Hi, the next product is a benchtop plasma cleaner for university and small industrial labs. They bond, coat and glue small parts, and dirty surfaces spoil their yield. They want to lay the work in, shut the machine with one hand, see the glow and take clean parts out. Work is wafers up to 150 mm or parts up to 50 mm high, 1.5 kg at most. It needs at least 350 W for up to an hour, batch after batch, in a room of up to 25 °C. Nobody may be able to open it while anything inside is above 70 °C.

It must fit in 450 mm wide, 550 deep and 500 high when closed, counting knobs and ports but not hoses and plugs. Two people carry it, so 35 kg at most. The lab supplies the pump: 230 V, 450 W, on a KF25 hose that someone will tug sideways with 80 N. We switch the pump, and everything runs from one 230 V, 10 A socket. We need to get below 0.05 mbar. Gases are oxygen, argon, nitrogen and CF4, two at a time, each adjustable up to 20 cc/min. They arrive at 2 bar in 1/4 inch tube, with a third 1/4 inch line of nitrogen at 1 bar for letting the vacuum go. Gas must stop if the power fails. It has to pass IEC 61010-1.

We'll build 150 a year, and each may cost us €6,000 in parts and labour. You know our shop: sheet metal and machining, a small crew. There's no money for injection moulds or casting patterns, and our press brake can't fold a deep U without hitting its ram. Can you work out a design?

---

**What the brief turns into**

- Air pressure: 0.101 N/mm² on everything evacuated. That is 4.1 kN on a roof of 190 × 212 mm, and 2.4 kN on a door sealed along 214 × 113 mm.
- Heat: I choose a 400 W generator to leave margin over 350 W. All of it ends as heat in the chamber, for an hour at a time.
- Handling: 1.5 kg on a live electrode, and 80 N on the pump port.

**Design decisions**

1. **Stack the machine: generator below the chamber, electrics above.** The generator is 130 × 210 × 72 mm. Beside the chamber, even on edge and with the gaps at the sides kept, it would widen the machine from 385 mm over its stop button to 457, over the 450 allowed. Behind the chamber it would stand in the way of the pump tube and of the fans' air. Two brackets therefore lift the chamber 88 mm off the base, and the generator stands between them. A shelf above carries the mains rail and interface board.

2. **Weld the chamber from 12 mm aluminium plate, with a 10 mm front flange.** Chamber and door hold about 3 litres of metal: 8 kg in aluminium, 24 kg in stainless steel of the same thickness, which would take the machine to about 44 kg. Milling from a solid block would turn 190 × 89 × 212 mm, 3.6 litres, into chips, which the cost aim rules out. The roof is weakest where a gas channel and the manifold's seat leave 6.5 mm: 0.34 × 0.101 × 190² / 6.5² ≈ 29 MPa, about a third of what 6061 bears beside a weld.

3. **Let the vacuum lock the door.** With no clamps to work, one hand should do. The 3.53 mm seal sits in a 2.7 mm groove, so it is squeezed 23%. I estimate 1.2 kN for that, and the air supplies 2.4 kN. Two magnets hold the door on its seal until the pump takes over. The door's hinge knuckles are slotted for 1.1 mm of float, because a fixed pin would hold the door off one side of the seal.

4. **Stand the live tray on four thick ceramic posts.** Hung from its feedthrough, the tray and work (20 N at 113 mm) would put 2.3 N·m into a brittle insulator. The posts are also the tray's way to lose heat. At 40 mm diameter they pass about 3 W/K with their joints, an estimate, so half of the 400 W holds the tray some 65 K above the floor. Posts of 20 mm have about a fifth of the area: their ceramic alone would drop some 140 K, against 31.

5. **Drive at 50 kHz with fixed matching.** A radio-frequency supply needs a tuning network, and the cost aim decides against it. A 20:80 turn transformer raises 141 V to 565 V. A 0.5 mH choke (157 ohm) and a 22 nF capacitor (145 ohm) nearly cancel, and the capacitor blocks direct current. An earthed box encloses transformer, choke and capacitor.

6. **Carry the heat away with air.** Bare walls shed about 2.5 W/K, so 400 W would heat them by 160 K. A finned heat sink on each side adds about 8 W/K: 400 / 18.5 ≈ 22 K above the room on average. Three 92 mm fans low in the rear panel draw air through slots in the base, up a duct on each side and through the fins.

7. **Meter gas by hand.** Two bought rotameters with needle valves read to 25 cc/min. Mass-flow controllers would do the same for more money. Spring-closed solenoid valves shut without power. Channels of 10 × 5 mm in the roof feed 27 holes of 0.8 mm in the gas plate, so the gas spreads over the work.

8. **Keep it shut while hot by refusing to vent.** While the vacuum lasts, a separate lock adds nothing to 2.4 kN of air. A relay blocks the vent valve until the wall is under 44 °C and the tray under 60 °C. The tray is live, so its temperature is calculated from power and time.

9. **Break the generator's mains by two independent interlocks.** Door switch, matching-box switch and a 65 °C thermostat lie in series and carry the contactor's own current. A relay in the same contactor's circuit opens on a poor vacuum reading or an 80 °C cut-out.

10. **Build the cover from three pieces.** The brake can't fold the deep U, so a lipped top is welded to two sides. The pump tube leaves through a split acetal collar, which keeps the hose's pull off the vacuum weld.

**How it is made, at 150 a year**

- Cabinet: 1.5 mm steel, laser cut, folded and powder coated, with pressed-in nuts. Flanges stay simple and corners open, but for the cover's, which are welded.
- Shelf, brackets, ducts, tray, gas plate and matching box: 5052 sheet, laser cut, folded where needed.
- Chamber plates and door: milled 6061. Sealing face and the seats of manifold and heat sinks are cut after welding, because welding moves them.
- Viewport ring, feed rod and vacuum ports: turned 6061.
- Posts and tray bushes: pressed and fired alumina; the posts' ends are ground to pass heat.
- Heat sinks: skived from 6063 bar.
- Transformer and choke: wound on bought ring cores and varnished.

**Bought**

Generator, controller, Pirani gauge, rotameters, solenoid operators, fans, switchgear, 24 V supply, thermostats, tube fittings, seals, magnets and fasteners.

**Order of assembly**

1. Weld the chamber, machine its faces, clean and leak test it. Fit gas plate, feedthrough, posts, tray and strap through the front; only the feedthrough's outer half goes on from behind.
2. Equip the front panel, pass the chamber through it from the front, and screw both to base and brackets.
3. Add heat sinks and ducts from the sides, then generator, matching box and gauge from behind.
4. Fit the shelf with its rail, then board, manifold, tubes and wiring.
5. Fit the equipped rear panel and the collar, then hang the door.
6. Join the cover's one plug, lower the cover and screw it on.

**Check against the brief**

| Target | Verdict |
|---|---|
| 450 × 550 × 500 mm | Met: 385 × 460 × 424, over stop button, gas knobs and pump port |
| 35 kg | Met: the pieces add up to about 28.5 kg, though over my own 25 kg budget |
| 150 mm wafer, 50 mm parts, 1.5 kg | Met: 178 mm between the tray's opposite fixings, 61 mm under the gas plate's screw heads, tray rated for 2 kg |
| 350 W for an hour at 25 °C | To be tested |
| Shut above 70 °C | Not met, and still to be tested; release is set at 60 °C, but only the vacuum holds the door, so taking off the pump hose would free it early, over a hot tray. Before any machine ships, the door needs a bolt that springs shut and takes power to draw, tied to the same release, with enough play for the door to lift off its seal and let out gas pressure. Still to be worked out are the bolt's place beside the chamber, its catch on the door, its drive from the interface board, and how the door still shuts with one hand |
| One-handed closing | To be tested |
| Visible glow | To be tested; the view is 32 mm across, through a perforated earthed screen |
| Below 0.05 mbar | To be tested; I expect 0.02 |
| Two gases to 20 cc/min, off without power | Shut-off met: valves closed by springs. Flow to be tested with each gas; the meters' scales end at 25 cc/min |
| Three 1/4 inch gas lines | Met: three compression inlets at the rear; the flowmeters are set for 2 bar |
| KF25, 80 N tug | Met: even without the collar, 80 N × 188 mm from port face to weld gives about 25 MPa in the 25 × 22 mm tube, under a third of what 6061 bears beside a weld |
| One 10 A socket, pump switched | Met: 4.9 A with the pump, which has its own contactor and rear outlet |
| IEC 61010-1 | To be tested |
| 150 a year, no moulds, patterns or deep U | Met, though the pressed alumina posts and bushes need two press dies |
| €6,000 | Not costed; parts prices and shop hours have to be added up before release. Welded plate, fixed matching and hand-set gas serve it |

Weak spots, which I accept unless I say otherwise:

- At full power in a 28 °C room I expect the thermostat at 59 °C, and it may open from 62.
- The tray's temperature is calculated, not measured. The hold is therefore set, ahead of the first delivery, from the slowest cooling measured on tray and work with 1.5 kg loaded; batches may have to wait longer. It must also run in full after a power cut, which the interface board doesn't provide for yet.
- There is no valve in the pump line, so the stopped pump's own inlet valve must hold back its oil, and the air that would free a hot door. I don't accept this one yet: the buyer must say whether the labs' pumps have such a valve; if not, a spring-closed one must go between port and hose.
- Also open: oxygen can ignite mineral oil in a pump, and CF4 plasma makes the exhaust toxic. We have to ask the buyer for pumps rated for oxygen, with their exhaust led to extraction.
- The stop button adds 27 mm to the width.

The model doesn't yet have the door's bolt.

design.py (build123d, millimetres) builds the pieces and their assembly, and ends with product, the parts list, where each made piece names the folder of its shop programs. Its other words: bodies: what moves as one, the first standing still; joins: how the copies of a body hold; joints: a tree, each at 0 in the pose drawn; after: joints that move first; holds_by: the pair that keeps a setting, or hand, or load; stops: copies that meet at the end of a range; followers: pushed along until they touch; order: each copy with the way it comes from, and how far; show: about six seconds of the product at work; comes_out: pulls right out; carries: the load of its use; yearly: how many are made in a year; spec: the ratings, loads, sizes and flows of such a product; drives: what moves each axis; tools: tool points with their payload; harnesses: wires and cables with their ends, holds and runs, cut to length. Part 1 of 6:

FILE: design.py
"""Benchtop low-pressure plasma cleaner: console with chamber, door, gas panel and electrics. The pump stands apart."""

import math

from build123d import *


# ---------------------------------------------------------------- threads and standard parts
PITCH = {2.5: 0.45, 3: 0.5, 4: 0.7, 5: 0.8, 6: 1}
FINE_PITCH = 1  # M10 x 1 and M16 x 1
BLIND = {3: 6.5, 4: 7.6, 5: 7.8}  # depth of threads that stop inside a wall
CLEARANCE = {2.5: 2.9, 3: 3.4, 4: 4.5, 5: 5.5, 6: 6.6}
CLINCH = {3: (4.2, 6.3, 1.5), 4: (5.4, 7.9, 2), 5: (6.4, 8.7, 2)}  # hole, body, height
BUTTON_HEAD = {2.5: (4.7, 1.4, 1.5), 3: (5.7, 1.65, 2), 4: (7.6, 2.2, 2.5), 5: (9.5, 2.75, 3)}  # across, high, key
CAP_HEAD = {3: (5.5, 2.5), 4: (7, 3), 5: (8.5, 4)}  # across, key
NUT = {2.5: (5, 2), 3: (5.5, 2.4), 4: (7, 3.2), 6: (10, 5.2)}  # across flats, high
WASHER = {4: (4.3, 9, 0.8), 6: (6.4, 12, 1.6)}  # bore, across, thick
TOOTHED, WAVED, LUG_T = 0.5, 0.8, 0.8  # toothed washer, wave washer as fitted, and ring terminal, thick
SINK = 2.24  # ISO 10642 head, in diameters
FITTING_THREAD, FITTING_PITCH = 11.11, 1.27  # 7/16-20 of compression fittings for 6 mm and 1/4 inch
PIPE_THREAD, PIPE_PITCH, PIPE_STUD_L = 9.73, 0.907, 8  # G1/8 to ISO 228, sealed by an O-ring under the hexagon
N_THREAD, N_PITCH = 15.88, 1.058  # 5/8-24 of the N connector
KF16, KF25 = (30, 17.2, 20, 16), (40, 26.2, 28, 22)  # ISO 2861: flange, recess, hub, bore
KF_RIM, KF_RECESS, KF_TAPER, KF_WEB, KF_EDGE = 3, 2.5, 15, 3.9, 0.3

# ---------------------------------------------------------------- cabinet
WIDTH, DEPTH, TOP = 356, 368, 424
SHEET = 1.5  # every bend has an inside radius of one thickness
FOOT_H = 12
BOTTOM, BASE_TOP = FOOT_H - SHEET, FOOT_H + SHEET
COVER_PLAY, COVER_HOLE = 0.4, 5.5  # on each side of the chassis, for two coats of 0.08 and the bends' scatter
COVER_X, LIP_Y = WIDTH / 2 - SHEET, -SHEET - COVER_PLAY
INNER_X, REAR_Y = COVER_X - COVER_PLAY, DEPTH + LIP_Y
PANEL_FLANGE, LIP, COVER_FLANGE = 20, 17, 18
LIP_SCREW_Z = TOP - 10.5
SIDE_SCREW_Y, SIDE_SCREW_Z = 9, [38 + 123 * k for k in range(4)]
REAR_SCREWS = [(0, LIP_SCREW_Z)] + [(x, z) for x in (-167, 167) for z in (38, 212, 386)]
BASE_SCREW_X, BASE_SCREW_IN = (-150, -70, 70, 150), 12
FEET = [(x, y) for x in (-140, 140) for y in (33, 322)]
NAMEPLATE_W, NAMEPLATE_H, NAMEPLATE_T, NAMEPLATE_SCREWS = 76, 46, 0.8, 70
CONTROLS_X, NAMEPLATE_Z, LAMP_Z, POWER_Z = -118, 380.5, 351, 324
POT_WASHER_D = 15
POT_TAB = 7.8
LAMP_HOLE, POT_HOLE, TAB_HOLE, FITTING_HOLE, SWITCH_HOLE, STOP_HOLE, STUD_HOLE, GROMMET_HOLE = 8.2, 7.3, 3, 11.5, 20, 16.2, 4, 20
STOP_AT, STOP_KEYWAY = (60, 385), (1.7, 9.8)  # on the left side, in the operator's reach; the keyway of IEC 60947-5-1 D16: wide, from the middle
INLET_CUT, OUTLET_CUT = (27.5, 47.5), (29.5, 23.5)  # for IEC 60320 C14 and C13
VENT_W, BASE_VENT_W, VENT_PITCH = 4, 6, 9
BASE_VENTS, BASE_VENT_L, BASE_VENT_Y, REAR_VENTS, REAR_VENT_L, REAR_VENT_AT = 14, 24, 36, 12, 40, (-30, 378)
GUARD_ROWS, GUARD_W, GUARD_PITCH = 13, 4.5, 6.5
PLATE = 2  # shelf and brackets
SHELF_Z, SHELF_W, SHELF_FLANGE, SHELF_REAR_W = 228, 300, 22, 270
SHELF_RIB, SHELF_RIB_SHORT = 15, 12
SHELF_SCREW_X, SHELF_SCREW_Z = (-120, 0, 120), SHELF_Z - 13
GROMMETS = [(-132, 216), (133, 222), (133, 342)]  # mains; interlocks and generator control; gauge and fans
COLLAR_D, COLLAR_T, COLLAR_GAP, COLLAR_SCREWS, COLLAR_HOLE = 70, 5, 1, 40, 5.5  # round the pump's tube

# ---------------------------------------------------------------- chamber; it stands right of the middle, clear of the hinges
AXIS_X, AXIS_Z = 5, 158
# Under 1 bar the roof bends by less than 0.15 and bears 30 MPa over its gas channels, a third of what it can beside a weld; the window bears 1.5 MPa
ROOM_W, ROOM_D, ROOM_H, WALL, WELD_BEVEL = 190, 222, 89, 12, 10  # the bevel leaves a root face of 2
FLANGE_T, FLANGE_SHORT, OPENING_R = 10, 18, 3.5  # the flange stops short of the door's hinge edge
BODY_W, BODY_H, BODY_L = ROOM_W + 2 * WALL, ROOM_H + 2 * WALL, ROOM_D - FLANGE_T
FLOOR_Z, ROOF_Z, BACK_Y = AXIS_Z - ROOM_H / 2, AXIS_Z + ROOM_H / 2, BODY_L + WALL
FLANGE_SCREW_X, FLANGE_SCREW_Z = (-90, 0, 90), 84
FLANGE_SCREWS = [(x, s * FLANGE_SCREW_Z) for s in (-1, 1) for x in FLANGE_SCREW_X]
SWITCH_AT, SWITCH_THREAD = (112, 103), 10  # door switch, from the chamber's axis
BRACKET_WEB, BRACKET_FLANGE, BRACKET_END, BRACKET_L, BRACKET_Y = 70, 26, 82, 170, 125
BRACKET_SCREW_X, BRACKET_SCREW_PITCH = 86, 120
BRACKET_H = FLOOR_Z - WALL - BASE_TOP
BRACKET_SCREWS = [(s * BRACKET_SCREW_X, BRACKET_Y + t * BRACKET_SCREW_PITCH / 2) for s in (1, -1) for t in (-1, 1)]
PUMP_X, PUMP_OUT, PUMP_FLANGE_L, GAUGE_X, GAUGE_OUT, GAUGE_L = 28, 32, 20, 78, 30, 79
PUMP_TUBE_D, PUMP_BORE, PUMP_SOCKET, WELD_PLAY = 25, KF25[3], 15, 0.1
PUMP_FACE_Y = DEPTH + PUMP_OUT
PUMP_TUBE_L = PUMP_FACE_Y - PUMP_FLANGE_L + PUMP_SOCKET - BODY_L
FEED_AT, FEED_BORE, CHAMBER_EARTH = (-17, -10.5), 14, (52, -34)
PORT_BORES = [((PUMP_X, 0), PUMP_TUBE_D + WELD_PLAY), ((GAUGE_X, 0), KF16[2] + WELD_PLAY)]
BACK_BORES = [*PORT_BORES, (FEED_AT, FEED_BORE)]
WELD_LIP, RELIEF_W, RELIEF_DEEP = 2, 3, 2  # a groove round each port leaves a lip that melts with the thin tube
FEED_GROOVE = (17, 22.2, 1.5)  # for an O-ring 17 x 2: inside, outside, deep
TRAY_W, TRAY_D, TRAY_T, TRAY_CLEAR, TRAY_Y = 178, 203, 6, 63.5, 98.5
GAS_PLATE_W, GAS_PLATE_D, GAS_PLATE_Y = 182, 150, 90
GAS_ROWS, GAS_ROW_PITCH, GAS_HOLES, GAS_HOLE_PITCH, GAS_HOLE_D = 3, 60, 9, 20, 0.8
CHANNEL_W, CHANNEL_DEEP, GAS_INLET_D = 10, 5, 5  # so wide that the holes share the gas within 5%
CHANNEL_L, HEADER_L = (GAS_HOLES - 1) * GAS_HOLE_PITCH, (GAS_ROWS - 1) * GAS_ROW_PITCH
CHANNELS = [(0, GAS_PLATE_Y - HEADER_L / 2 + k * GAS_ROW_PITCH) for k in range(GAS_ROWS)]
GAS_PLATE_SCREWS = [(x, y) for x in (-75, 0, 75) for y in (-45, 45)]
TRAY_Z = ROOF_Z - SHEET - TRAY_CLEAR
# Four alumina posts lead the tray's heat into the floor, about 3 W/K with their joints: half of the 400 W keeps it 65 K above the floor
STANDOFF_D, STANDOFF_BORE, STANDOFF_EDGE, STANDOFF_VENT, STANDOFF_SEAT_D, STANDOFF_SUNK = 40, 8.4, 0.5, (3, 1.5), 41, 0.5
STANDOFF_H = TRAY_Z - TRAY_T - FLOOR_Z + STANDOFF_SUNK
STANDOFFS, TRAY_SLOT_L = [(x, y) for x in (-65, 65) for y in (-72, 72)], 10
BUSH_D, BUSH_LAP, BUSH_CUP_D, BUSH_CUP_H, BUSH_WELL_D, BUSH_FLOOR = 8, 6, 16, 9, 11, 2.5
TRAY_WASHER = (4.3, 10, 0.8)  # bore, across, thick
TRAY_SPRING, TRAY_SPRING_FITTED = (4.2, 10, 0.6, 0.85), 0.66  # disc spring: bore, across, thick, free height; fitted, it gives 500 N
INSULATOR_D, INSULATOR_BORE, INSULATOR_IN, INSULATOR_OUT, INSULATOR_LAP, ROD_SEAL_D, ROD_SEAL_DEEP = 26, 6.1, 3, 8, 3, 11.2, 1.5
ROD_D, ROD_L, ROD_THREAD_L, ROD_HEAD_D, ROD_HEAD, ROD_FLATS = 6, 40, 19, 16, 5, 14
STRAP_Y, STRAP_T, STRAP_W, STRAP_REACH, STRAP_END = BODY_L - INSULATOR_IN - ROD_HEAD, 0.5, 14, 13, 6
STRAP_LOOP_H, STRAP_LOOP_R, STRAP_KEY_HOLE = 30, 1.5, 6.5  # to the middle of its turn, the inside radius, and the way in for the rod's screw
STRAP_WASHER = (3.2, 5.5, 0.45)  # serrated and conical, as pressed flat: bore, across, thick
STRAP_RISE = AXIS_Z + FEED_AT[1] - TRAY_Z
STRAP_SCREW = (FEED_AT[0], STRAP_Y - STRAP_REACH - TRAY_Y)
FEED_SPRING, FEED_SPRING_FITTED = (6.2, 12.5, 0.7, 1), 0.8  # DIN 2093 A 12.5: bore, across, thick, free height; fitted, it gives 590 N
THERMOSTAT_Y, THERMOSTAT_SCREWS, THERMOSTAT_EAR, THERMOSTAT_TABS, THERMOSTAT_H, THERMOSTAT_WINDOW = 136, 24, 0.6, 12, 20, (40, 26)
FLOOR_THERMOSTAT_AT = (25, -42)  # on the back, level with the floor that takes the tray's heat
FLOOR_THERMOSTAT_SCREWS = [(FLOOR_THERMOSTAT_AT[0] + s * THERMOSTAT_SCREWS / 2, FLOOR_THERMOSTAT_AT[1]) for s in (-1, 1)]
SENSOR_AT = (78, CHAMBER_EARTH[1])  # the wall's thermistor

# ---------------------------------------------------------------- cooling
# The fans draw 33 m3/h of room air up through the base, the duct and the fins on each side: 8 W/K each, and 2.5 W/K from the bare walls.
# At 400 W without end in a room of 22 C the sinks stand at 41 C, the thermostat at 53, the door at 55 and the tray at 125
COOLER_L, COOLER_T, COOLER_SEAT_L, COOLER_SUNK, COOLER_SCREW_PITCH = 166, 4, 174, 0.5, 75  # the seat is milled across floor, wall and roof after welding
FINS, FIN_T, FIN_PITCH, FIN_H, FIN_L = 67, 0.6, 2.5, 45, 75
COOLER_X, COOLER_SCREW_Y = BODY_W / 2 - COOLER_SUNK, [BRACKET_Y + k * COOLER_SCREW_PITCH for k in (-1, 0, 1)]
COOLER_SCREWS = [(y - BRACKET_Y, s * (BODY_H - WALL) / 2) for s in (-1, 1) for y in COOLER_SCREW_Y]  # into the edges of floor and roof
AIR_DUCT_T, AIR_DUCT_LEG, AIR_DUCT_PLAY, AIR_DUCT_SCREW_X, AIR_DUCT_SCREW_Z = 1, 45, 1, 144, (30, 70)
AIR_DUCT_X, AIR_DUCT_H = COOLER_X + COOLER_T + FIN_H + AIR_DUCT_PLAY, FLOOR_Z + FIN_L - BASE_TOP
INTAKES, INTAKE_L, INTAKE_X = 18, 52, 125

# ---------------------------------------------------------------- door
DOOR_W, DOOR_H, DOOR_T, DOOR_R, DOOR_EDGE, DOOR_SWING = 263, 241, 12, 2, 0.5, 115
# The seal is squeezed 23% by about 1.2 kN, so that the 2.4 kN of the air bring the door's bare face down on the flange
SEAL_W, SEAL_H, SEAL_R, SEAL_CORD, SEAL_DEEP, SEAL_FLOOR, SEAL_FLANK = 214, 113, 25, 3.53, 2.7, 6, 30
SEAL_LIP_R = 0.25  # the rounded lips leave a throat of 3.25, which keeps the cord; it fills 81% of the groove
SEAL_MOUTH = SEAL_FLOOR - 2 * SEAL_DEEP * math.tan(math.radians(SEAL_FLANK))
SEAL_ENTRY, SEAL_ENTRY_D = (SEAL_W / 2, 0), 7  # the cutter's way in, and the place to lift the seal
RING_D, RING_T, SIGHT_D, RING_SINK_D, RING_SINK = 84, 12, 32, 10, 6.5
RING_SCREWS = [(x, y) for x in (-24, 24) for y in (-24, 24)]
WINDOW_D, WINDOW_T, WINDOW_SUNK, WINDOW_PLAY, CUSHION_T, CUSHION_FITTED = 50, 6, 3, 0.3, 1, 0.85
WINDOW_GROOVE = (38, 45.8, 2.3)  # for an O-ring 38 x 3: inside, outside, deep
SCREEN_D, SCREEN_T, SCREEN_SCREW_R, MESH_ROWS, MESH_PITCH, MESH_HOLE = 72, 0.5, 31, 9, 3, 2
SCREEN_SCREWS = [(u * SCREEN_SCREW_R, v * SCREEN_SCREW_R) for u, v in ((1, 0), (0, 1), (-1, 0), (0, -1))]
PULL_X, PULL_D, PULL_H, PULL_NECK_D, PULL_NECK_H, PULL_RIM = 122, 21, 22, 12, 10, 6
PULL_THREAD_L, PULL_STUD_OUT = 12, 10
# Until the vacuum takes over, two magnets keep the door on its seal all round: about 18 N inside the seal's loop, against 2 N of the switch's spring
CATCH_X = 45
CATCHES = [(CATCH_X, s * FLANGE_SCREW_Z) for s in (-1, 1)]
MAGNET_D, MAGNET_T, KEEPER_D, KEEPER_T, KEEPER_THREAD_L, CATCH_PLAY, CATCH_SUNK = 16, 5, 16, 2, 7, 0.4, 0.2
HINGE_L, HINGE_PITCH, LEAF_T, LEAF_W, KNUCKLE_D, KNUCKLE_L, PIN_D = 50, 155, 4, 16, 8, 11, 4
PIN_SEAT, PIN_SEAT_L, PIN_GUIDE, PIN_SLOT, KNUCKLE_PLAY, KNUCKLE_ROOM = PIN_D - 0.02, 8, PIN_D + 0.02, PIN_D + 0.1, 0.1, 10
DOOR_IN, DOOR_OUT = 0.4, 0.7  # the door's float on its pins: with play and the leaves' paint, 0.9 outward for a seal that stands 0.8 proud
HINGE_WASHER = (4.3, 7, 0.8)  # bore, across, thick; it stays clear of the leaves' milled corners
HINGE_FLOAT, EYE_Z = DOOR_IN + DOOR_OUT, (DOOR_IN - DOOR_OUT) / 2
KNUCKLE_GAP = KNUCKLE_L + 2 * HINGE_WASHER[2] + KNUCKLE_PLAY
PIN_OUT, PIN_Y = 3.5, -7  # from the door's edge, and from the panel
PIN_X = AXIS_X - DOOR_W / 2 - PIN_OUT
LEAF_SCREW_X, LEAF_SCREW_PITCH = -10, 35
DOOR_LEAF_L, DOOR_LEAF_W, DOOR_LEAF_Z, DOOR_LEAF_SCREW_X, DOOR_LEAF_SCREW_PITCH = 34, 19.5, FLANGE_T + PIN_Y, 12, 22
HINGE_Z = (AXIS_Z - HINGE_PITCH / 2, AXIS_Z + HINGE_PITCH / 2)
DOOR_LEAF_SCREWS = [(PIN_X + DOOR_LEAF_SCREW_X - AXIS_X, z - AXIS_Z + s * DOOR_LEAF_SCREW_PITCH / 2) for z in HINGE_Z for s in (-1, 1)]

# ---------------------------------------------------------------- controller, from the middle of its lower edge
PLC_Z, PLC_W, PLC_FOOT_W, PLC_H, PLC_T = 280, 146, 137, 115, 7
PLC_CUT_W, PLC_CUT_H, PLC_BEHIND = 117, 89, 38
PLC_RIM, PLC_SEAM = 4.5, 0.5  # the seam between the case's rim and its keypad
BEZEL_T, DISPLAY_W, DISPLAY_H, DISPLAY_Z = 3, 63, 15, 75
NUMBER_KEYS = [(-49 + 17 * i, 48.5 - 12.5 * j) for j in range(3) for i in range(3)] + [(2, 23.5)]
COMMAND_KEYS = [(48.5, 36), (48.5, 48.5)]
ARROWS_AT, ARROW_REACH, KEY_W, KEY_H, KEY_WELL = (18.5, 39), 8.8, 10.5, 10, 3
ARROW_KEYS = [(ARROWS_AT[0] + u * ARROW_REACH, ARROWS_AT[1] + v * ARROW_REACH) for u, v in ((1, 0), (0, 1), (-1, 0), (0, -1))]

# ---------------------------------------------------------------- two bought rotameters, and the knobs; heights from the underside of a block
METER_X, METER_Z, METER_W, METER_D, METER_H, METER_CAP, METER_PITCH = 117, 302.5, 25.2, 30, 98.5, 5, 25.4
METER_EDGE, INLET_H, VALVE_H = 0.5, 14.5, 81.5
PORT_D, PORT_DEEP, RISER_D = 9.5, 9, 4
STUD_FLATS, STUD_FLATS_Z, STUD_FLATS_L = 9, 7.5, 6
PLUG_L, FLOW_TUBE_L, FLOW_TUBE_D = 20, 54, 8
FLARE_D, FLARE_L, STOP_STEM, STOP_FLATS, FLOAT_D = 5.2, 2, 1.5, 2, 3
FLOAT_H = PLUG_L + FLARE_L + STOP_STEM + FLOAT_D / 2
FLOAT_TRAVEL = FLOW_TUBE_L - 2 * (FLARE_L + STOP_STEM) - FLOAT_D
SCALE_H, SCALE_L, SCALE_FLOWS = 29, 36, range(5, 26)  # standard cc/min; the meter's maker sets each tube to the scale at a known flow, at 2 bar
TICK_L, TICK_DEEP = (8, 4), 0.3  # engraved in the block, not on the glass
FLOAT_GAPS = [flow ** 0.4 for flow in SCALE_FLOWS]  # the marks close up toward the top
TICKS = [(FLOAT_H, TICK_L[0])] + [(round(SCALE_H + SCALE_L * (gap - FLOAT_GAPS[0]) / (FLOAT_GAPS[-1] - FLOAT_GAPS[0]), 1), TICK_L[flow % 5 > 0])
                                  for flow, gap in zip(SCALE_FLOWS, FLOAT_GAPS)]  # z, long; the first is zero
# The tube's bore, by diameter and height
FLOW_TAPER = [(FLARE_D, 0), (FLARE_D, FLARE_L), (4.4, FLARE_L), (FLOAT_D + 0.1, FLARE_L + 2), (4.4, SCALE_H + SCALE_L + 2 - PLUG_L),
              (4.4, FLOW_TUBE_L - FLARE_L), (FLARE_D, FLOW_TUBE_L - FLARE_L), (FLARE_D, FLOW_TUBE_L)]
NEEDLE_THREAD, NEEDLE_PITCH, NEEDLE_TURNS, NEEDLE_STEM, NEEDLE_SEAT, NEEDLE_POINT_L, NEEDLE_SEAT_Z = 4, 0.5, 6, 3, 2, 4, -18
BONNET_IN, BONNET_SHANK, BONNET_BORE, BONNET_STOP = METER_D - PORT_DEEP, 10, 6, 5
BONNET_D, BONNET_COLLAR, BONNET_FLATS, BONNET_OUT = 17, 3.5, 15, 14
PISTON_D, PISTON_LOW, PISTON_TOP, NEEDLE_THREAD_END = BONNET_BORE - 0.06, -10, BONNET_STOP - NEEDLE_PITCH * NEEDLE_TURNS, BONNET_OUT - 1.5
GAS_KNOB_D, GAS_KNOB_L, GAS_KNOB_OUT, GAS_INLAY_D = 19.5, 20, 10, 15
POWER_KNOB_D, POWER_KNOB_L, POWER_KNOB_OUT, POWER_INLAY_D = 14.5, 17, 3, 10
INLAY_T, KNOB_SCREW_AT, KNOB_PLAY, POT_SHAFT = 1, 11, 0.1, 6
GAS_SKIRT, POWER_SKIRT = (10.6, BONNET_OUT - GAS_KNOB_OUT), (8, 3)  # the recess in a knob's back: across, deep
CHANNEL_X = (METER_X - METER_PITCH / 2, METER_X + METER_PITCH / 2)

# ---------------------------------------------------------------- manifold and tubes
MANIFOLD_X, MANIFOLD_Y, MANIFOLD_L, MANIFOLD_W, MANIFOLD_H, MANIFOLD_SCREWS = 50, 60, 110, 30, 44, 98
VALVE_PITCH, VALVE_THREAD, VALVE_WELL, VALVE_SEAT, VALVE_LIFT, MANIFOLD_PORT_H = 30, 16, 9, 1, 1.5, 26.5
VALVE_THREAD_L, VALVE_SEAL_D, END_SEAL, SEAT_D, ORIFICE_D, ORIFICE_L, DROP_D = 6.5, 20, 1.2, 2.6, 1.6, 5, 4
PIPE_THREAD_L, PIPE_SEAL_D, VALVE_FEED_Y, VALVE_FEED_D, COMMON_W, COMMON_DEEP = 9.5, 13.6, 5.6, 2.5, 6, 3
MANIFOLD_GROOVE = (11.4, 16.6, 1.5)  # for an O-ring 50 x 2 laid as an oval: inside and outside width, deep
MANIFOLD_SEAT_W, MANIFOLD_SUNK = 44, 0.5  # milled across the roof after welding
MANIFOLD_Z, GAS_INLET = ROOF_Z + WALL - MANIFOLD_SUNK, (MANIFOLD_X - AXIS_X, MANIFOLD_Y)
SEAT_X = [k * VALVE_PITCH for k in (-1, 0, 1)]  # gas 1, gas 2, vent
VALVE_X = [MANIFOLD_X + x for x in SEAT_X]
TUBE_D, TUBE_WALL, TUBE_BEND, TUBE_SOCKET, TUBE_PLAY, FITTING_BORE = 6, 1, 20, 8, 0.1, 4
INLET_TUBE_D = 6.35  # the laboratory's lines, 1/4 inch
STUD_OUT, CONNECTOR_OUT, FILTER_OUT, BULKHEAD_OUT, GAS_FILTER_OUT, BULKHEAD_IN, BULKHEAD_THREAD_L, TUBE_NUT_ON = 22, 16, 38, 16, 28, 20, 11, 7
BULKHEAD_PITCH, BULKHEAD_Z = 36, 375
BULKHEAD_X = [METER_X + k * BULKHEAD_PITCH for k in (-0.5, 0.5, -1.5)]  # gas 1, gas 2, purge
FEED_TURN_Y, PURGE_TURN_Y, SUPPLY_TURN_Y = 125, 146, 295

# ---------------------------------------------------------------- plasma supply
GENERATOR_W, GENERATOR_L, GENERATOR_H, GENERATOR_Y = 130, 210, 72, 155
GENERATOR_SCREWS = [(x, y) for x in (-50, 50) for y in (-90, 90)]
GENERATOR_JACK, GENERATOR_MAINS, GENERATOR_CONTROL = (-42, 40), (-5, 16), (40, 40)
MAINS_SOCKET_H, N_ELBOW_Z, N_ELBOW_L = 9, 11, 30  # the N plug's cable leaves so far over the jack's end, and so far from its axis
BOX_X, BOX_W, BOX_H, BOX_D, BOX_FLANGE, LID_TONGUE_W, LID_OFF = -49, 108, 90, 70, 14, 14, 16
LID_H = BOX_H + 2 * BOX_FLANGE
BOX_SCREWS = [(x, y) for x in (-43, 43) for y in (-34, 34)]
LID_SCREW_X, LID_SCREW_IN, LID_SCREW_TURNS, BOX_JACK, JACK_HOLE = (-35, 35), 5, 13, (29, 38), 16.2
LID_SCREWS_AT = [(x, s * (LID_H / 2 - LID_SCREW_IN)) for s in (1, -1) for x in LID_SCREW_X]
LID_HOLES, LID_HOLE_D, LID_HOLE_PITCH = (10, 7), 3, 8
# The lid's switch, size V3, from the middle of its side; the lid presses its plunger 0.6 past the point where it switches
MICRO_L, MICRO_H, MICRO_T, MICRO_HOLE, MICRO_SCREWS = 27.8, 15.9, 10.3, 3.1, [(-11.1, 5.15), (11.1, -5.15)]
MICRO_PLUNGER_X, MICRO_PLUNGER_D, MICRO_PLUNGER_L, MICRO_FREE, MICRO_PRESSED, MICRO_TRAVEL = 6.3, 3.2, 6, 10.75, 1.8, 2.2
MICRO_TAB, MICRO_COMMON_X, MICRO_OPEN_Y, MICRO_CLOSED_Y = (8, 0.5, 4.8), -9, -1.5, 4.5
LID_SWITCH_AT = (-24, BOX_D - MICRO_FREE + MICRO_PRESSED)
COIL_X, DISC_D, DISC_T = -67, 50, 3
BACK_SCREWS = [*[(BOX_X + x, y) for x, y in BOX_SCREWS], (COIL_X, 0), CHAMBER_EARTH, SENSOR_AT]
TRANSFORMER_CORE, CHOKE_CORE = (50, 30, 20), (47, 24, 18)  # outside, bore, high
SECONDARY_BUILD, BARRIER_T, PRIMARY_BUILD, CHOKE_BUILD = 1.75, 0.5, 2, 2.5
TRANSFORMER_BUILD = SECONDARY_BUILD + BARRIER_T + PRIMARY_BUILD
LEAD_GAP, PRIMARY_GAP = (8, 8), (28, 20)  # wide, high: left unwound in the rim
LEAD_ANGLE, CHOKE_END, PRIMARY_END, SLEEVE_AT = 110, 12, 35, 7  # degrees: the middle of that gap, and from there to the windings' ends
SLEEVE_D = 2.4  # silicone-glass sleeving, 4 kV, over the whole of both the secondary's ends
CAPACITOR_L, CAPACITOR_W, CAPACITOR_H, CAPACITOR_X, CAPACITOR_EAR, CAPACITOR_TABS, CAPACITOR_TAB_H = 26, 12, 20, 20, 0.8, 18, 7  # x: from the hole in its ear

# ---------------------------------------------------------------- electrics
FAN_Z, FAN_PITCH, FAN_S, FAN_T, FAN_SCREWS, FAN_BORE, FAN_HUB, FAN_FLANGE = 68, 105, 92, 25, 82.5, 88.2, 37, 4
FANS_AT = [(AXIS_X + k * FAN_PITCH, FAN_Z) for k in (-1, 0, 1)]
INLET_AT, OUTLET_AT, EARTH_AT, SOCKET_SCREWS = (-115, 310), (-45, 310), (-150, 270), 40
BASE_EARTH, BOND_EARTH, FRONT_EARTH, COVER_EARTH, EARTH_STUD_L = (-134, 260), (95, 260), (11, 266), (60, 340), 20  # BOND_EARTH: the chamber's stud on the base
DOOR_EARTH, PANEL_EARTH = [(-125, y) for y in (52, -52)]  # the ends of the door's earth lead, between the hinges, from the chamber's axis
RAIL_X, RAIL_Y, RAIL_L, RAIL_SCREWS = -15, 250, 236, 190
DUCT_Y, DUCT_W, DUCT_H, DUCT_L, DUCT_SLOT_PITCH, DUCT_SLOT = (165, 322.5), 25, 45, 210, 10, 6  # the near duct takes 24 V and signals, the far one mains
# rail devices: width, height, depth, height of the nose, depth of the shoulders, poles
END_STOP, BREAKER, TERMINAL = (8, 45, 28, 25, 18, 0), (35.6, 85, 68, 45, 44, 2), (5.2, 47.7, 42, 33.4, 31.5, 1)
CONTACTOR, SUPPLY = (45, 58, 73, 34.8, 51.1, 4), (40, 90, 94, 60, 44, 3)
BOARD_AT, BOARD_W, BOARD_D, BOARD_T, BOARD_R, BOARD_HOLE, BOARD_UP = (-68, 72), 110, 96, 1.6, 2, 3.2, 8
BOARD_SCREWS = [(x, y) for x in (-50, 50) for y in (-43, 43)]
# The board's plugs: x, y, the way of the row from pin 1, pins, series. The two loads that an interlock must keep off take no plug of their neighbours
BOARD_PLUGS = {"supply": (-41, 40, 0, 2, "VH"), "stop": (-32, 40, 270, 2, "Mini-Fit"), "generator contactor": (-24, 40, 0, 2, "XH"), "pump contactor": (-16, 40, 0, 2, "KK"),
               "fans": (-3, 40, 0, 6, "KK"), "gauge": (12, 40, 0, 4, "KK"), "sensor": (22, 40, 0, 2, "PH"),
               "thermostat": (30, 40, 270, 2, "Micro-Fit"), "door": (39, 40, 270, 2, "Micro-Fit"),
               "vent": (47, 30, 90, 2, "XH"), "gas 2": (47, 21, 90, 2, "KK"), "gas 1": (47, 12, 90, 2, "KK"),
               "controller outputs": (30, -13, 0, 8, "KK"), "controller inputs": (2, -13, 0, 10, "KK"), "lamp": (-20, -13, 0, 2, "KK"), "power knob": (-36, -13, 0, 3, "KK"),
               "generator": (-47, 23, 90, 4, "PH"), "cut-out": (47, 4, 90, 3, "PH")}
# Where wires end on the bought units, each in the unit's own frame
INLET_TABS, INLET_TAB_END = {"L": (4, 17.5), "N": (-4, 17.5), "PE": (0, -11.5)}, -32
OUTLET_TABS, OUTLET_TAB_END = {"L": (7, -2), "N": (-7, -2), "PE": (0, 2)}, -30
STOP_TABS, STOP_TAB_END, SWITCH_TABS, SWITCH_TAB_END = (8.8, 13.3), -34, 6, -28
PLC_TERMINALS, PLC_TERMINAL_PITCH, PLC_ROW_PITCH, PLC_TERMINAL_H = 16, 5, 60, 8
POT_LUG_PITCH, POT_LUG_L, POT_LUG_Z, LAMP_BEHIND, COIL_OUTLET, MOUTH_DEEP = 5, 17.5, -3.8, 18, (15, 20), 4
LUG_BARREL_D, LUG_BARREL_L, LUG_REACH = 4, 6, 9.5  # the barrel ends so much further from the hole than the stud is thick
# IEC 60807-3 D-sub 9: the shell's inside, its height, and the jack screws 4-40 UNC; the hood of the flat angled plug, and where its cable leaves
DSUB_SHELL, DSUB_H, DSUB_SCREWS, DSUB_THREAD, DSUB_PITCH, DSUB_HOOD, DSUB_EXIT = (16.9, 8.4), 6, 25, 2.85, 0.635, (33, 15, 12), 20

# ---------------------------------------------------------------- what holds the wiring
CLIP_D, CLIP_W, CLIP_T, CLIP_REACH, CLIP_BEND, CLIP_LEGS, CLIP_HOLE = 6, 10, 1.2, 11, 1, 2.6, 4.4
# Before each right grommet an anchor on a standoff holds the looms so high that a screened cable can bend down into it
LOOM_X, LOOM_BEFORE, LOOM_STANDOFF_D, LOOM_STANDOFF_L = 132, 34, 7.1, 22
LOOM_TIES = [(LOOM_X, y - LOOM_BEFORE) for _, y in GROMMETS[1:]]
BASE_CLIPS = [(-105, 260, 180), (-68, 298, 90)]  # x, y, turn: the generator's mains
ANCHOR_W, ANCHOR_H, TIE_BASE_W, TIE_BASE_H, TIE_WAY = 9.5, 5, 12.5, 3.5, (4, 1.6)  # an anchor sits on a stud as a clip does; the way for the tie: wide, high
DROP_X, DROP_Z = 128, (160, 100)  # anchors on the air ducts' backs, from the chamber's axis and from the base
FAN_ANCHOR_X, FAN_ANCHOR_Z, COVER_ANCHOR = (-75, -15, 75, 135), 124, (120, 350)
PANEL_TIE_Z, PLC_TIE_X = 292, -49  # stuck-on bases, where a stud would show or can't go
BRIDGE_SLOT, BRIDGE_PITCH = (8, 3), 9  # a tie goes down through one slot of the shelf, and up through the next
BRIDGES = {"mains lane": (-82, 192, 90), "left rear": (-134, 155, 0), "left middle": (-134, 105, 0), "left front": (-134, 72, 0),
           "switch rear": (120, 135, 0), "switch front": (120, 85, 0)}  # x, y, turn

UP = (Align.CENTER, Align.CENTER, Align.MIN)
DOWN = (Align.CENTER, Align.CENTER, Align.MAX)
CUT = Mode.SUBTRACT


# ================================================================ places and features
def up(x, y, z, turn=0):
    """A place whose own z points up; the next five point as they are named."""
    return Location((x, y, z), (0, 0, turn))


def down(x, y, z, turn=0):
    return Location((x, y, z), (180, 0, turn))


def front(x, y, z, turn=0):
    return Location((x, y, z), (90, 0, turn))


def rear(x, y, z, turn=0):
    return Location((x, y, z), (-90, 0, 180 + turn))


def right(x, y, z, turn=0):
    return Location((x, y, z), (0, 90, turn))


def left(x, y, z, turn=0):
    return Location((x, y, z), (0, -90, turn))


def pair(pitch):
    return (-pitch / 2, pitch / 2)


def row(count, pitch):
    """Evenly spaced about zero."""
    return [(k - (count - 1) / 2) * pitch for k in range(count)]


def turned(*profile):
    """A solid of revolution about z, from points (diameter, z)."""
    with BuildPart() as solid:
        with BuildSketch(Plane.XZ):
            with BuildLine():
                Polyline(*[(d / 2, z) for d, z in profile], close=True)
            make_face()
        revolve(axis=Axis.Z)
    return solid.part


def core_hole(d, deep, pitch):
    """Diameter and depth of the hole for a tap; it goes 1.5 pitches further than the thread."""
    return round(d - pitch, 1), round(deep + 1.5 * pitch + 0.04, 1)


def tapped(d, deep, pitch=None, flat=False):
    """A blind tapped hole from z = 0 downward."""
    core, floor = core_hole(d, deep, pitch or PITCH[d])
    return turned((0, 0), (d, 0), (d, -deep), (core, -deep), (core, -floor), (0, -floor - (0 if flat else 0.3 * core)))


def countersunk(d, deep):
    """A clearance hole for an ISO 10642 screw, from z = 0 downward."""
    hole = CLEARANCE[d]
    return turned((0, 0), (SINK * d, 0), (hole, (hole - SINK * d) / 2), (hole, -deep), (0, -deep))


def ring_groove(inside, outside, deep):
    """A round groove in a face, from z = 0 downward."""
    return turned((inside, 0), (outside, 0), (outside, -deep), (inside, -deep))


def hexagon(flats, low, high):
    """A hexagon along z with its corners turned off."""
    with BuildPart() as solid:
        with BuildSketch(Plane.XY.offset(low)):
            RegularPolygon(flats / 2, 6, major_radius=False)
        extrude(amount=high - low)
        edge = 0.058 * flats
        add(turned((0, low), (0.98 * flats, low), (1.18 * flats, low + edge), (1.18 * flats, high - edge), (0.98 * flats, high), (0, high)), mode=Mode.INTERSECT)
    return solid.part


def key_socket(flats, top, deep):
    with BuildPart() as solid:
        with BuildSketch(Plane.XY.offset(top)):
            RegularPolygon(flats / 2, 6, major_radius=False)
        extrude(amount=-deep)
    return solid.part


def fold(side, outside, start, end, height, t=SHEET):
    """Bend and leg of a square flange on a sheet that lies from z = 0 to t. side: "+x", "-x", "+y" or "-y"; outside: where its
    outer face lies; it runs from start to end; height: over the outside, upward or, if negative, downward."""
    way = 1 if side[0] == "+" else -1
    rise = 1 if height > 0 else -1
    u, v = outside - 2 * t * way, 2 * t if height > 0 else -t
    tip = v + height - 2 * t * rise
    with BuildPart() as flange:
        with BuildSketch(Plane.XZ.offset(-end) if side[1] == "x" else Plane.YZ.offset(start)):
            with Locations((u, v)):
                Circle(2 * t)
                Circle(t, mode=CUT)
            with Locations((u + t * way, v - t * rise)):
                Rectangle(2 * t, 2 * t, mode=Mode.INTERSECT)
            with Locations((outside - way * t / 2, (v + tip) / 2)):
                Rectangle(t, abs(tip - v))
        extrude(amount=end - start)
    return flange.part


def pan(x0, x1, y0, y1, height, t=SHEET):
    """A sheet with all four edges folded, by its outside sizes; the corners are open and relieved."""
    bend = 2 * t
    with BuildPart() as sheet:
        with Locations(((x0 + x1) / 2, (y0 + y1) / 2)):
            Box(x1 - x0 - 2 * bend, y1 - y0 - 2 * bend, t, align=UP)
        for side, outside in (("-x", x0), ("+x", x1)):
            add(fold(side, outside, y0 + bend, y1 - bend, height, t))
        for side, outside in (("-y", y0), ("+y", y1)):
            add(fold(side, outside, x0 + bend, x1 - bend, height, t))
    return sheet.part


def cord_loop(wide, high, radius, cord):
    """An O-ring laid along a rounded rectangle on z = 0."""
    with BuildPart() as ring:
        with BuildSketch(mode=Mode.PRIVATE) as loop:
            RectangleRounded(wide, high, radius)
        with BuildSketch(Plane.YZ):
            with Locations((high / 2, 0)):
                Circle(cord / 2)
        sweep(path=loop.wire())
    return ring.part


def kf_flange(size, long):
    """A KF flange with its face on z = 0 and its tube up to long."""
    flange, recess, tube, bore = size
    back = KF_RIM + math.tan(math.radians(KF_TAPER)) * (flange - tube) / 2
    return turned((bore, KF_RECESS), (recess, KF_RECESS), (recess, 0), (flange, 0), (flange, KF_RIM), (tube, back), (tube, long), (bore, long))


def ring_section(core, build):
    """The room that a ring core takes with so much wound on it."""
    outside, bore, high = core
    with BuildPart() as ring:
        with BuildSketch(Plane.XZ):
            with Locations(((outside + bore) / 4, 0)):
                RectangleRounded((outside - bore) / 2 + 2 * build, high + 2 * build, 1 + build)
        revolve(axis=Axis.Z)
    return ring.part


# ================================================================ cabinet
def make_base():
    with BuildPart() as base:
        with Locations((0, REAR_Y / 2)):
            Box(2 * INNER_X - 4 * SHEET, REAR_Y - 7, SHEET, align=UP)
        for side, x in (("-x", -INNER_X), ("+x", INNER_X)):
            add(fold(side, x, PANEL_FLANGE + 1, REAR_Y - PANEL_FLANGE - 1, PANEL_FLANGE))
        with BuildSketch():
            with Locations(*[(x, y) for x in BASE_SCREW_X for y in (BASE_SCREW_IN, REAR_Y - BASE_SCREW_IN)]):
                Circle(CLINCH[4][0] / 2)
            with Locations(*FEET):
                Circle(CLINCH[5][0] / 2)
            with Locations(*[(AXIS_X + x, y) for x, y in BRACKET_SCREWS], *[(AXIS_X + x, GENERATOR_Y + y) for x, y in GENERATOR_SCREWS]):
                Circle(CLEARANCE[4] / 2)
            with Locations(BASE_EARTH, BOND_EARTH, *[up(x, y, 0, turn) * Pos(CLIP_REACH) for x, y, turn in BASE_CLIPS]):
                Circle(STUD_HOLE / 2)
            with Locations((AXIS_X, BASE_VENT_Y)):  # cooling air for the generator
                with GridLocations(VENT_PITCH, 0, BASE_VENTS, 1):
                    SlotOverall(BASE_VENT_L, BASE_VENT_W, rotation=90)
            with Locations((AXIS_X, BRACKET_Y)):  # cooling air for the chamber's heat sinks
                with GridLocations(2 * INTAKE_X, VENT_PITCH, 2, INTAKES):
                    SlotOverall(INTAKE_L, BASE_VENT_W)
        extrude(amount=SHEET, mode=CUT)
    return base.part

def make_front_panel():
    """Its inner face lies on z = 0, and y is the height over the bench."""
    with BuildPart() as panel:
        add(pan(-INNER_X, INNER_X, BOTTOM, TOP - SHEET, -PANEL_FLANGE))
        with BuildSketch():
            with Locations((AXIS_X, AXIS_Z)):
                RectangleRounded(BODY_W + 10, BODY_H + 10, 5)  # clears the flange's weld
                with Locations(*FLANGE_SCREWS):
                    Circle(CLEARANCE[5] / 2)
                with Locations(SWITCH_AT):
                    Circle(SWITCH_HOLE / 2)
                with Locations(*CATCHES):
                    Circle(CLEARANCE[4] / 2)  # clears the tip of a magnet's screw
                with Locations(PANEL_EARTH):
                    Circle(CLINCH[4][0] / 2)
            with Locations(*[(PIN_X + LEAF_SCREW_X, z) for z in HINGE_Z]):
                Circle(CLINCH[4][0] / 2)
                with GridLocations(0, LEAF_SCREW_PITCH, 1, 2):
                    Circle(CLINCH[3][0] / 2)
            with Locations((0, PLC_Z + PLC_H / 2)):
                RectangleRounded(PLC_CUT_W, PLC_CUT_H, 1)
            with Locations(*[(x, METER_Z + h) for x in CHANNEL_X for h in (INLET_H, VALVE_H)]):
                Circle(FITTING_HOLE / 2)
            with Locations((CONTROLS_X, NAMEPLATE_Z)):
                with GridLocations(NAMEPLATE_SCREWS, 0, 2, 1):
                    Circle(CLEARANCE[2.5] / 2)
            for x, z, d in ((CONTROLS_X, LAMP_Z, LAMP_HOLE), (CONTROLS_X, POWER_Z, POT_HOLE), (CONTROLS_X - POT_TAB, POWER_Z, TAB_HOLE),
                            (0, LIP_SCREW_Z, CLINCH[4][0])):
                with Locations((x, z)):
                    Circle(d / 2)
        extrude(amount=SHEET, mode=CUT)
        with Locations(*[right(0, z, SHEET - SIDE_SCREW_Y) for z in SIDE_SCREW_Z]):
            Cylinder(CLINCH[4][0] / 2, WIDTH, mode=CUT)
        with Locations(right(-INNER_X, FRONT_EARTH[1], SHEET - FRONT_EARTH[0])):
            Cylinder(STUD_HOLE / 2, SHEET, align=UP, mode=CUT)
        with Locations(*[rear(x, BOTTOM, SHEET - BASE_SCREW_IN) for x in BASE_SCREW_X]):
            Cylinder(CLEARANCE[4] / 2, SHEET, align=UP, mode=CUT)
    return panel.part


def make_rear_panel():
    """Its outer face lies on z = 0, and y is the height over the bench."""
    with BuildPart() as panel:
        add(pan(-INNER_X, INNER_X, BOTTOM, TOP - SHEET, PANEL_FLANGE))
        with BuildSketch():
            with Locations(*REAR_SCREWS):
                Circle(CLINCH[4][0] / 2)
            with Locations(*[(x, SHELF_SCREW_Z) for x in SHELF_SCREW_X]):
                Circle(CLEARANCE[4] / 2)
            with Locations((AXIS_X + PUMP_X, AXIS_Z)):
                Circle(KF25[0] / 2 + 1)
                with GridLocations(COLLAR_SCREWS, COLLAR_SCREWS, 2, 2):
                    Circle(CLINCH[4][0] / 2)
            with Locations(*[(x, BULKHEAD_Z) for x in BULKHEAD_X]):
                Circle(FITTING_HOLE / 2)
            with Locations(*FANS_AT):
                with GridLocations(FAN_SCREWS, FAN_SCREWS, 2, 2):
                    Circle(CLEARANCE[5] / 2)
                for y in row(GUARD_ROWS, GUARD_PITCH):  # finger guard
                    with Locations((0, y)):
                        SlotOverall(round(2 * math.sqrt((FAN_BORE / 2) ** 2 - y ** 2)), GUARD_W)
            with Locations(REAR_VENT_AT):  # air for the shelf
                with GridLocations(VENT_PITCH, 0, REAR_VENTS, 1):
                    SlotOverall(REAR_VENT_L, VENT_W, rotation=90)
            with Locations(INLET_AT):
                RectangleRounded(*INLET_CUT, 2)
            with Locations(OUTLET_AT):
                RectangleRounded(*OUTLET_CUT, 2)
            with Locations(INLET_AT, OUTLET_AT):
                with GridLocations(SOCKET_SCREWS, 0, 2, 1):
                    Circle(CLINCH[3][0] / 2)
            with Locations(EARTH_AT, *[(x, FAN_ANCHOR_Z + CLIP_REACH) for x in FAN_ANCHOR_X]):
                Circle(STUD_HOLE / 2)
        extrude(amount=SHEET, mode=CUT)
        with Locations(*[rear(x, BOTTOM, BASE_SCREW_IN) for x in BASE_SCREW_X]):
            Cylinder(CLEARANCE[4] / 2, SHEET, align=UP, mode=CUT)
    return panel.part


def make_port_collar():
    """One of two halves, pushed against the pump's tube: they keep the hose's pull off its weld, and shut the hole that its flange passes."""
    with BuildPart() as collar:
        with BuildSketch() as half:
            Circle(COLLAR_D / 2)
            Circle(PUMP_TUBE_D / 2, mode=CUT)
            with Locations((0, COLLAR_GAP / 2)):
                Rectangle(COLLAR_D, COLLAR_D, align=(Align.CENTER, Align.MIN), mode=Mode.INTERSECT)
            fillet(half.vertices().group_by(Axis.Y)[0], 1)
            with Locations(*[(x, COLLAR_SCREWS / 2) for x in pair(COLLAR_SCREWS)]):
                Circle(COLLAR_HOLE / 2, mode=CUT)
        extrude(amount=COLLAR_T)
    return collar.part


def make_cover_top():
    with BuildPart() as top:
        with Locations((0, REAR_Y / 2)):
            Box(2 * COVER_X, DEPTH - LIP_Y - 4 * SHEET, SHEET, align=UP)
        add(fold("-y", LIP_Y, -COVER_X, COVER_X, -LIP))
        add(fold("+y", DEPTH, -COVER_X, COVER_X, -LIP))
        with Locations(rear(0, REAR_Y / 2, LIP_SCREW_Z - TOP + SHEET)):
            Cylinder(COVER_HOLE / 2, 2 * DEPTH, mode=CUT)
    return top.part


def cover_side():
    """Its outer face lies on z = 0; x runs back from the front panel and y is the height over the bench."""
    flat_end = DEPTH - 2 * SHEET
    with BuildPart() as side:  # welded to the top: a U this deep strikes the brake's ram
        with BuildSketch() as outline:
            Polygon((0, BOTTOM), (flat_end, BOTTOM), (flat_end, TOP - LIP + 1), (DEPTH, TOP - LIP + 1), (DEPTH, TOP),
                    (LIP_Y, TOP), (LIP_Y, TOP - LIP), (0, TOP - LIP), align=None)
            fillet(outline.vertices().group_by(Axis.Y)[-1], 2 * SHEET)
            with Locations(*[(SIDE_SCREW_Y, z) for z in SIDE_SCREW_Z]):
                Circle(COVER_HOLE / 2, mode=CUT)
        extrude(amount=SHEET)
        add(fold("+x", DEPTH, BOTTOM, TOP - LIP - 1, COVER_FLANGE))
        with Locations(*[left(DEPTH, z, WIDTH / 2 + x) for x, z in REAR_SCREWS if x < 0]):
            Cylinder(COVER_HOLE / 2, SHEET, align=UP, mode=CUT)
    return side.part


def make_left_side():
    with BuildPart() as side:
        add(cover_side())
        with Locations(COVER_EARTH, (COVER_ANCHOR[0], COVER_ANCHOR[1] - CLIP_REACH)):
            Hole(STUD_HOLE / 2)
        with BuildSketch():
            with Locations(STOP_AT):
                Circle(STOP_HOLE / 2)
                Rectangle(*STOP_KEYWAY, align=(Align.CENTER, Align.MIN))
        extrude(amount=SHEET, mode=CUT)
    return side.part


def make_right_side():
    with BuildPart() as side:
        add(cover_side())
        mirror(about=Plane.XY.offset(SHEET / 2), mode=Mode.REPLACE)
    return side.part


def make_shelf():
    """The electrics' mounting plate, which ties the front panel to the rear one."""
    near, far, bend = SHEET, REAR_Y - SHEET, 2 * PLATE
    with BuildPart() as shelf:
        with Locations((0, (near + far) / 2)):
            Box(SHELF_W - 2 * bend, far - near - 2 * bend, PLATE, align=UP)
        for side, x in (("-x", -SHELF_W / 2), ("+x", SHELF_W / 2)):
            add(fold(side, x, near + SHELF_RIB_SHORT, far - SHELF_RIB_SHORT, -SHELF_RIB, PLATE))
        add(fold("-y", near, AXIS_X - BODY_W / 2, AXIS_X + BODY_W / 2, SHELF_FLANGE + PLATE, PLATE))
        add(fold("+y", far, *pair(SHELF_REAR_W), -SHELF_FLANGE, PLATE))
        with BuildSketch():
            with Locations((MANIFOLD_X, MANIFOLD_Y)):
                RectangleRounded(MANIFOLD_L + 6, MANIFOLD_W + 6, 3)
            with Locations((AXIS_X, THERMOSTAT_Y)):
                RectangleRounded(*THERMOSTAT_WINDOW, 5)
            with Locations(*GROMMETS):
                Circle(GROMMET_HOLE / 2)
            with Locations(*[(x - CLIP_REACH, y) for x, y in LOOM_TIES]):
                Circle(LOOM_STANDOFF_D / 2)
            with Locations(*[up(x, y, 0, turn) for x, y, turn in BRIDGES.values()]):
                with GridLocations(BRIDGE_PITCH, 0, 2, 1):
                    SlotOverall(*BRIDGE_SLOT, rotation=90)
            with Locations(*[(RAIL_X, y) for y in (RAIL_Y, *DUCT_Y)]):
                with GridLocations(RAIL_SCREWS, 0, 2, 1):
                    Circle(CLINCH[4][0] / 2)
            with Locations(BOARD_AT):
                with Locations(*BOARD_SCREWS):
                    Circle(CLINCH[3][0] / 2)
        extrude(amount=PLATE, mode=CUT)
        with Locations(*[rear(AXIS_X + x, near, AXIS_Z + FLANGE_SCREW_Z - SHELF_Z + PLATE) for x in FLANGE_SCREW_X]):
            Cylinder(CLEARANCE[5] / 2, PLATE, align=UP, mode=CUT)
        with Locations(*[front(x, far, SHELF_SCREW_Z - SHELF_Z + PLATE) for x in SHELF_SCREW_X]):
            Cylinder(CLINCH[4][0] / 2, PLATE, align=UP, mode=CUT)
    return shelf.part


def make_chamber_bracket():
    """A pan between base and chamber, and the air duct's inner wall; its web lies on z = 0, its foot on y = 0."""
    bend = 2 * PLATE
    with BuildPart() as bracket:
        with Locations((0, BRACKET_H / 2)):
            Box(BRACKET_L - 2 * bend, BRACKET_H - 2 * bend, PLATE, align=UP)
        for side, y, hole in (("-y", 0, CLINCH[4][0]), ("+y", BRACKET_H, CLEARANCE[4])):
            add(fold(side, y, *pair(BRACKET_L - 2 * bend), BRACKET_FLANGE, PLATE))
            with Locations(*[rear(x, y, BRACKET_SCREW_X - BRACKET_WEB) for x in pair(BRACKET_SCREW_PITCH)]):
                Cylinder(hole / 2, 2 * PLATE, mode=CUT)
        for side, x in (("-x", -BRACKET_L / 2), ("+x", BRACKET_L / 2)):
            add(fold(side, x, bend, BRACKET_H - bend, BRACKET_END, PLATE))
        with Locations(*[right(0, y, AIR_DUCT_SCREW_X - BRACKET_WEB) for y in AIR_DUCT_SCREW_Z]):
            Cylinder(CLINCH[4][0] / 2, BRACKET_L, mode=CUT)
    return bracket.part


def make_air_duct():
    """It laps over the bracket's ends, and leads the air from the base's slots through the fins. Its inner face lies on z = 0, its foot on y = 0."""
    t, outside = AIR_DUCT_T, BRACKET_L / 2 + AIR_DUCT_T
    with BuildPart() as duct:
        Box(BRACKET_L - 2 * t, AIR_DUCT_H, t, align=(Align.CENTER, Align.MIN, Align.MIN))
        for side, x in (("-x", -outside), ("+x", outside)):
            add(fold(side, x, 0, AIR_DUCT_H, -AIR_DUCT_LEG, t))
        with Locations(*[right(0, y, AIR_DUCT_SCREW_X - AIR_DUCT_X) for y in AIR_DUCT_SCREW_Z]):
            Cylinder(CLEARANCE[4] / 2, 2 * outside, mode=CUT)
        with Locations(*[right(0, y, DROP_X + CLIP_REACH - AIR_DUCT_X) for y in DROP_Z]):  # the anchors' studs: in both legs, so that one duct serves either side
            Cylinder(STUD_HOLE / 2, 2 * outside, mode=CUT)
    return duct.part


def make_heat_sink():
    """Its base lies on z = 0, bedded in heat-sink paste on the chamber's side; y points up."""
    with BuildPart() as cooler:
        Box(COOLER_L, BODY_H, COOLER_T, align=UP)
        with Locations(*COOLER_SCREWS):
            Hole(CLEARANCE[4] / 2)
        with BuildSketch(Plane.XY.offset(COOLER_T)):
            with Locations(*[(k * FIN_PITCH - COOLER_L / 2, -ROOM_H / 2) for k in range(FINS)]):
                Rectangle(FIN_T, FIN_L, align=Align.MIN)
        extrude(amount=FIN_H)
    return cooler.part


def make_nameplate():
    with BuildPart() as plate:
        with BuildSketch():
            RectangleRounded(NAMEPLATE_W, NAMEPLATE_H, 1)
            with GridLocations(NAMEPLATE_SCREWS, 0, 2, 1):
                Circle(CLEARANCE[2.5] / 2, mode=CUT)
        extrude(amount=NAMEPLATE_T)
    return plate.part


# ================================================================ chamber and electrode
def make_chamber_flange():
    """Its back lies on z = 0; the door seals on its face, which is milled after welding."""
    with BuildPart() as flange:
        with BuildSketch():
            with Locations((FLANGE_SHORT / 2, 0)):
                RectangleRounded(DOOR_W - FLANGE_SHORT, DOOR_H, DOOR_R)
            RectangleRounded(ROOM_W, ROOM_H, OPENING_R, mode=CUT)
        extrude(amount=FLANGE_T)
        chamfer(flange.edges().group_by(Axis.Z)[-1], DOOR_EDGE)
        with Locations(*FLANGE_SCREWS):
            Hole(2.5)  # M5
        with Locations(SWITCH_AT):
            Hole(SWITCH_THREAD / 2)  # M10 x 1
        with Locations(*[(x, y, FLANGE_T) for x, y in CATCHES]):
            CounterBoreHole(1.5, (MAGNET_D + CATCH_PLAY) / 2, MAGNET_T + CATCH_SUNK)  # M3
    return flange.part


def chamber_plate():
    """Floor or roof, with the heat sinks' seats and threads in its edges."""
    with BuildPart() as plate:
        Box(BODY_W, BODY_L, WALL, align=(Align.CENTER, Align.MIN, Align.MIN))
        for side, x in ((left, -COOLER_X), (right, COOLER_X)):
            with Locations(side(x, BRACKET_Y, WALL / 2)):
                Box(WALL, COOLER_SEAT_L, COOLER_SUNK, align=UP, mode=CUT)
            with Locations(*[side(x, y, WALL / 2) for y in COOLER_SCREW_Y]):
                add(tapped(4, BLIND[4]), mode=CUT)
    return plate.part


def make_chamber_floor():
    with BuildPart() as floor:
        add(chamber_plate())
        with Locations(*[(x, TRAY_Y + y, WALL - STANDOFF_SUNK) for x, y in STANDOFFS]):
            Cylinder(STANDOFF_SEAT_D / 2, STANDOFF_SUNK, align=UP, mode=CUT)
            add(tapped(4, BLIND[4]), mode=CUT)
        with Locations(*[down(x, y, 0) for x, y in BRACKET_SCREWS]):
            add(tapped(4, BLIND[4]), mode=CUT)
    return floor.part
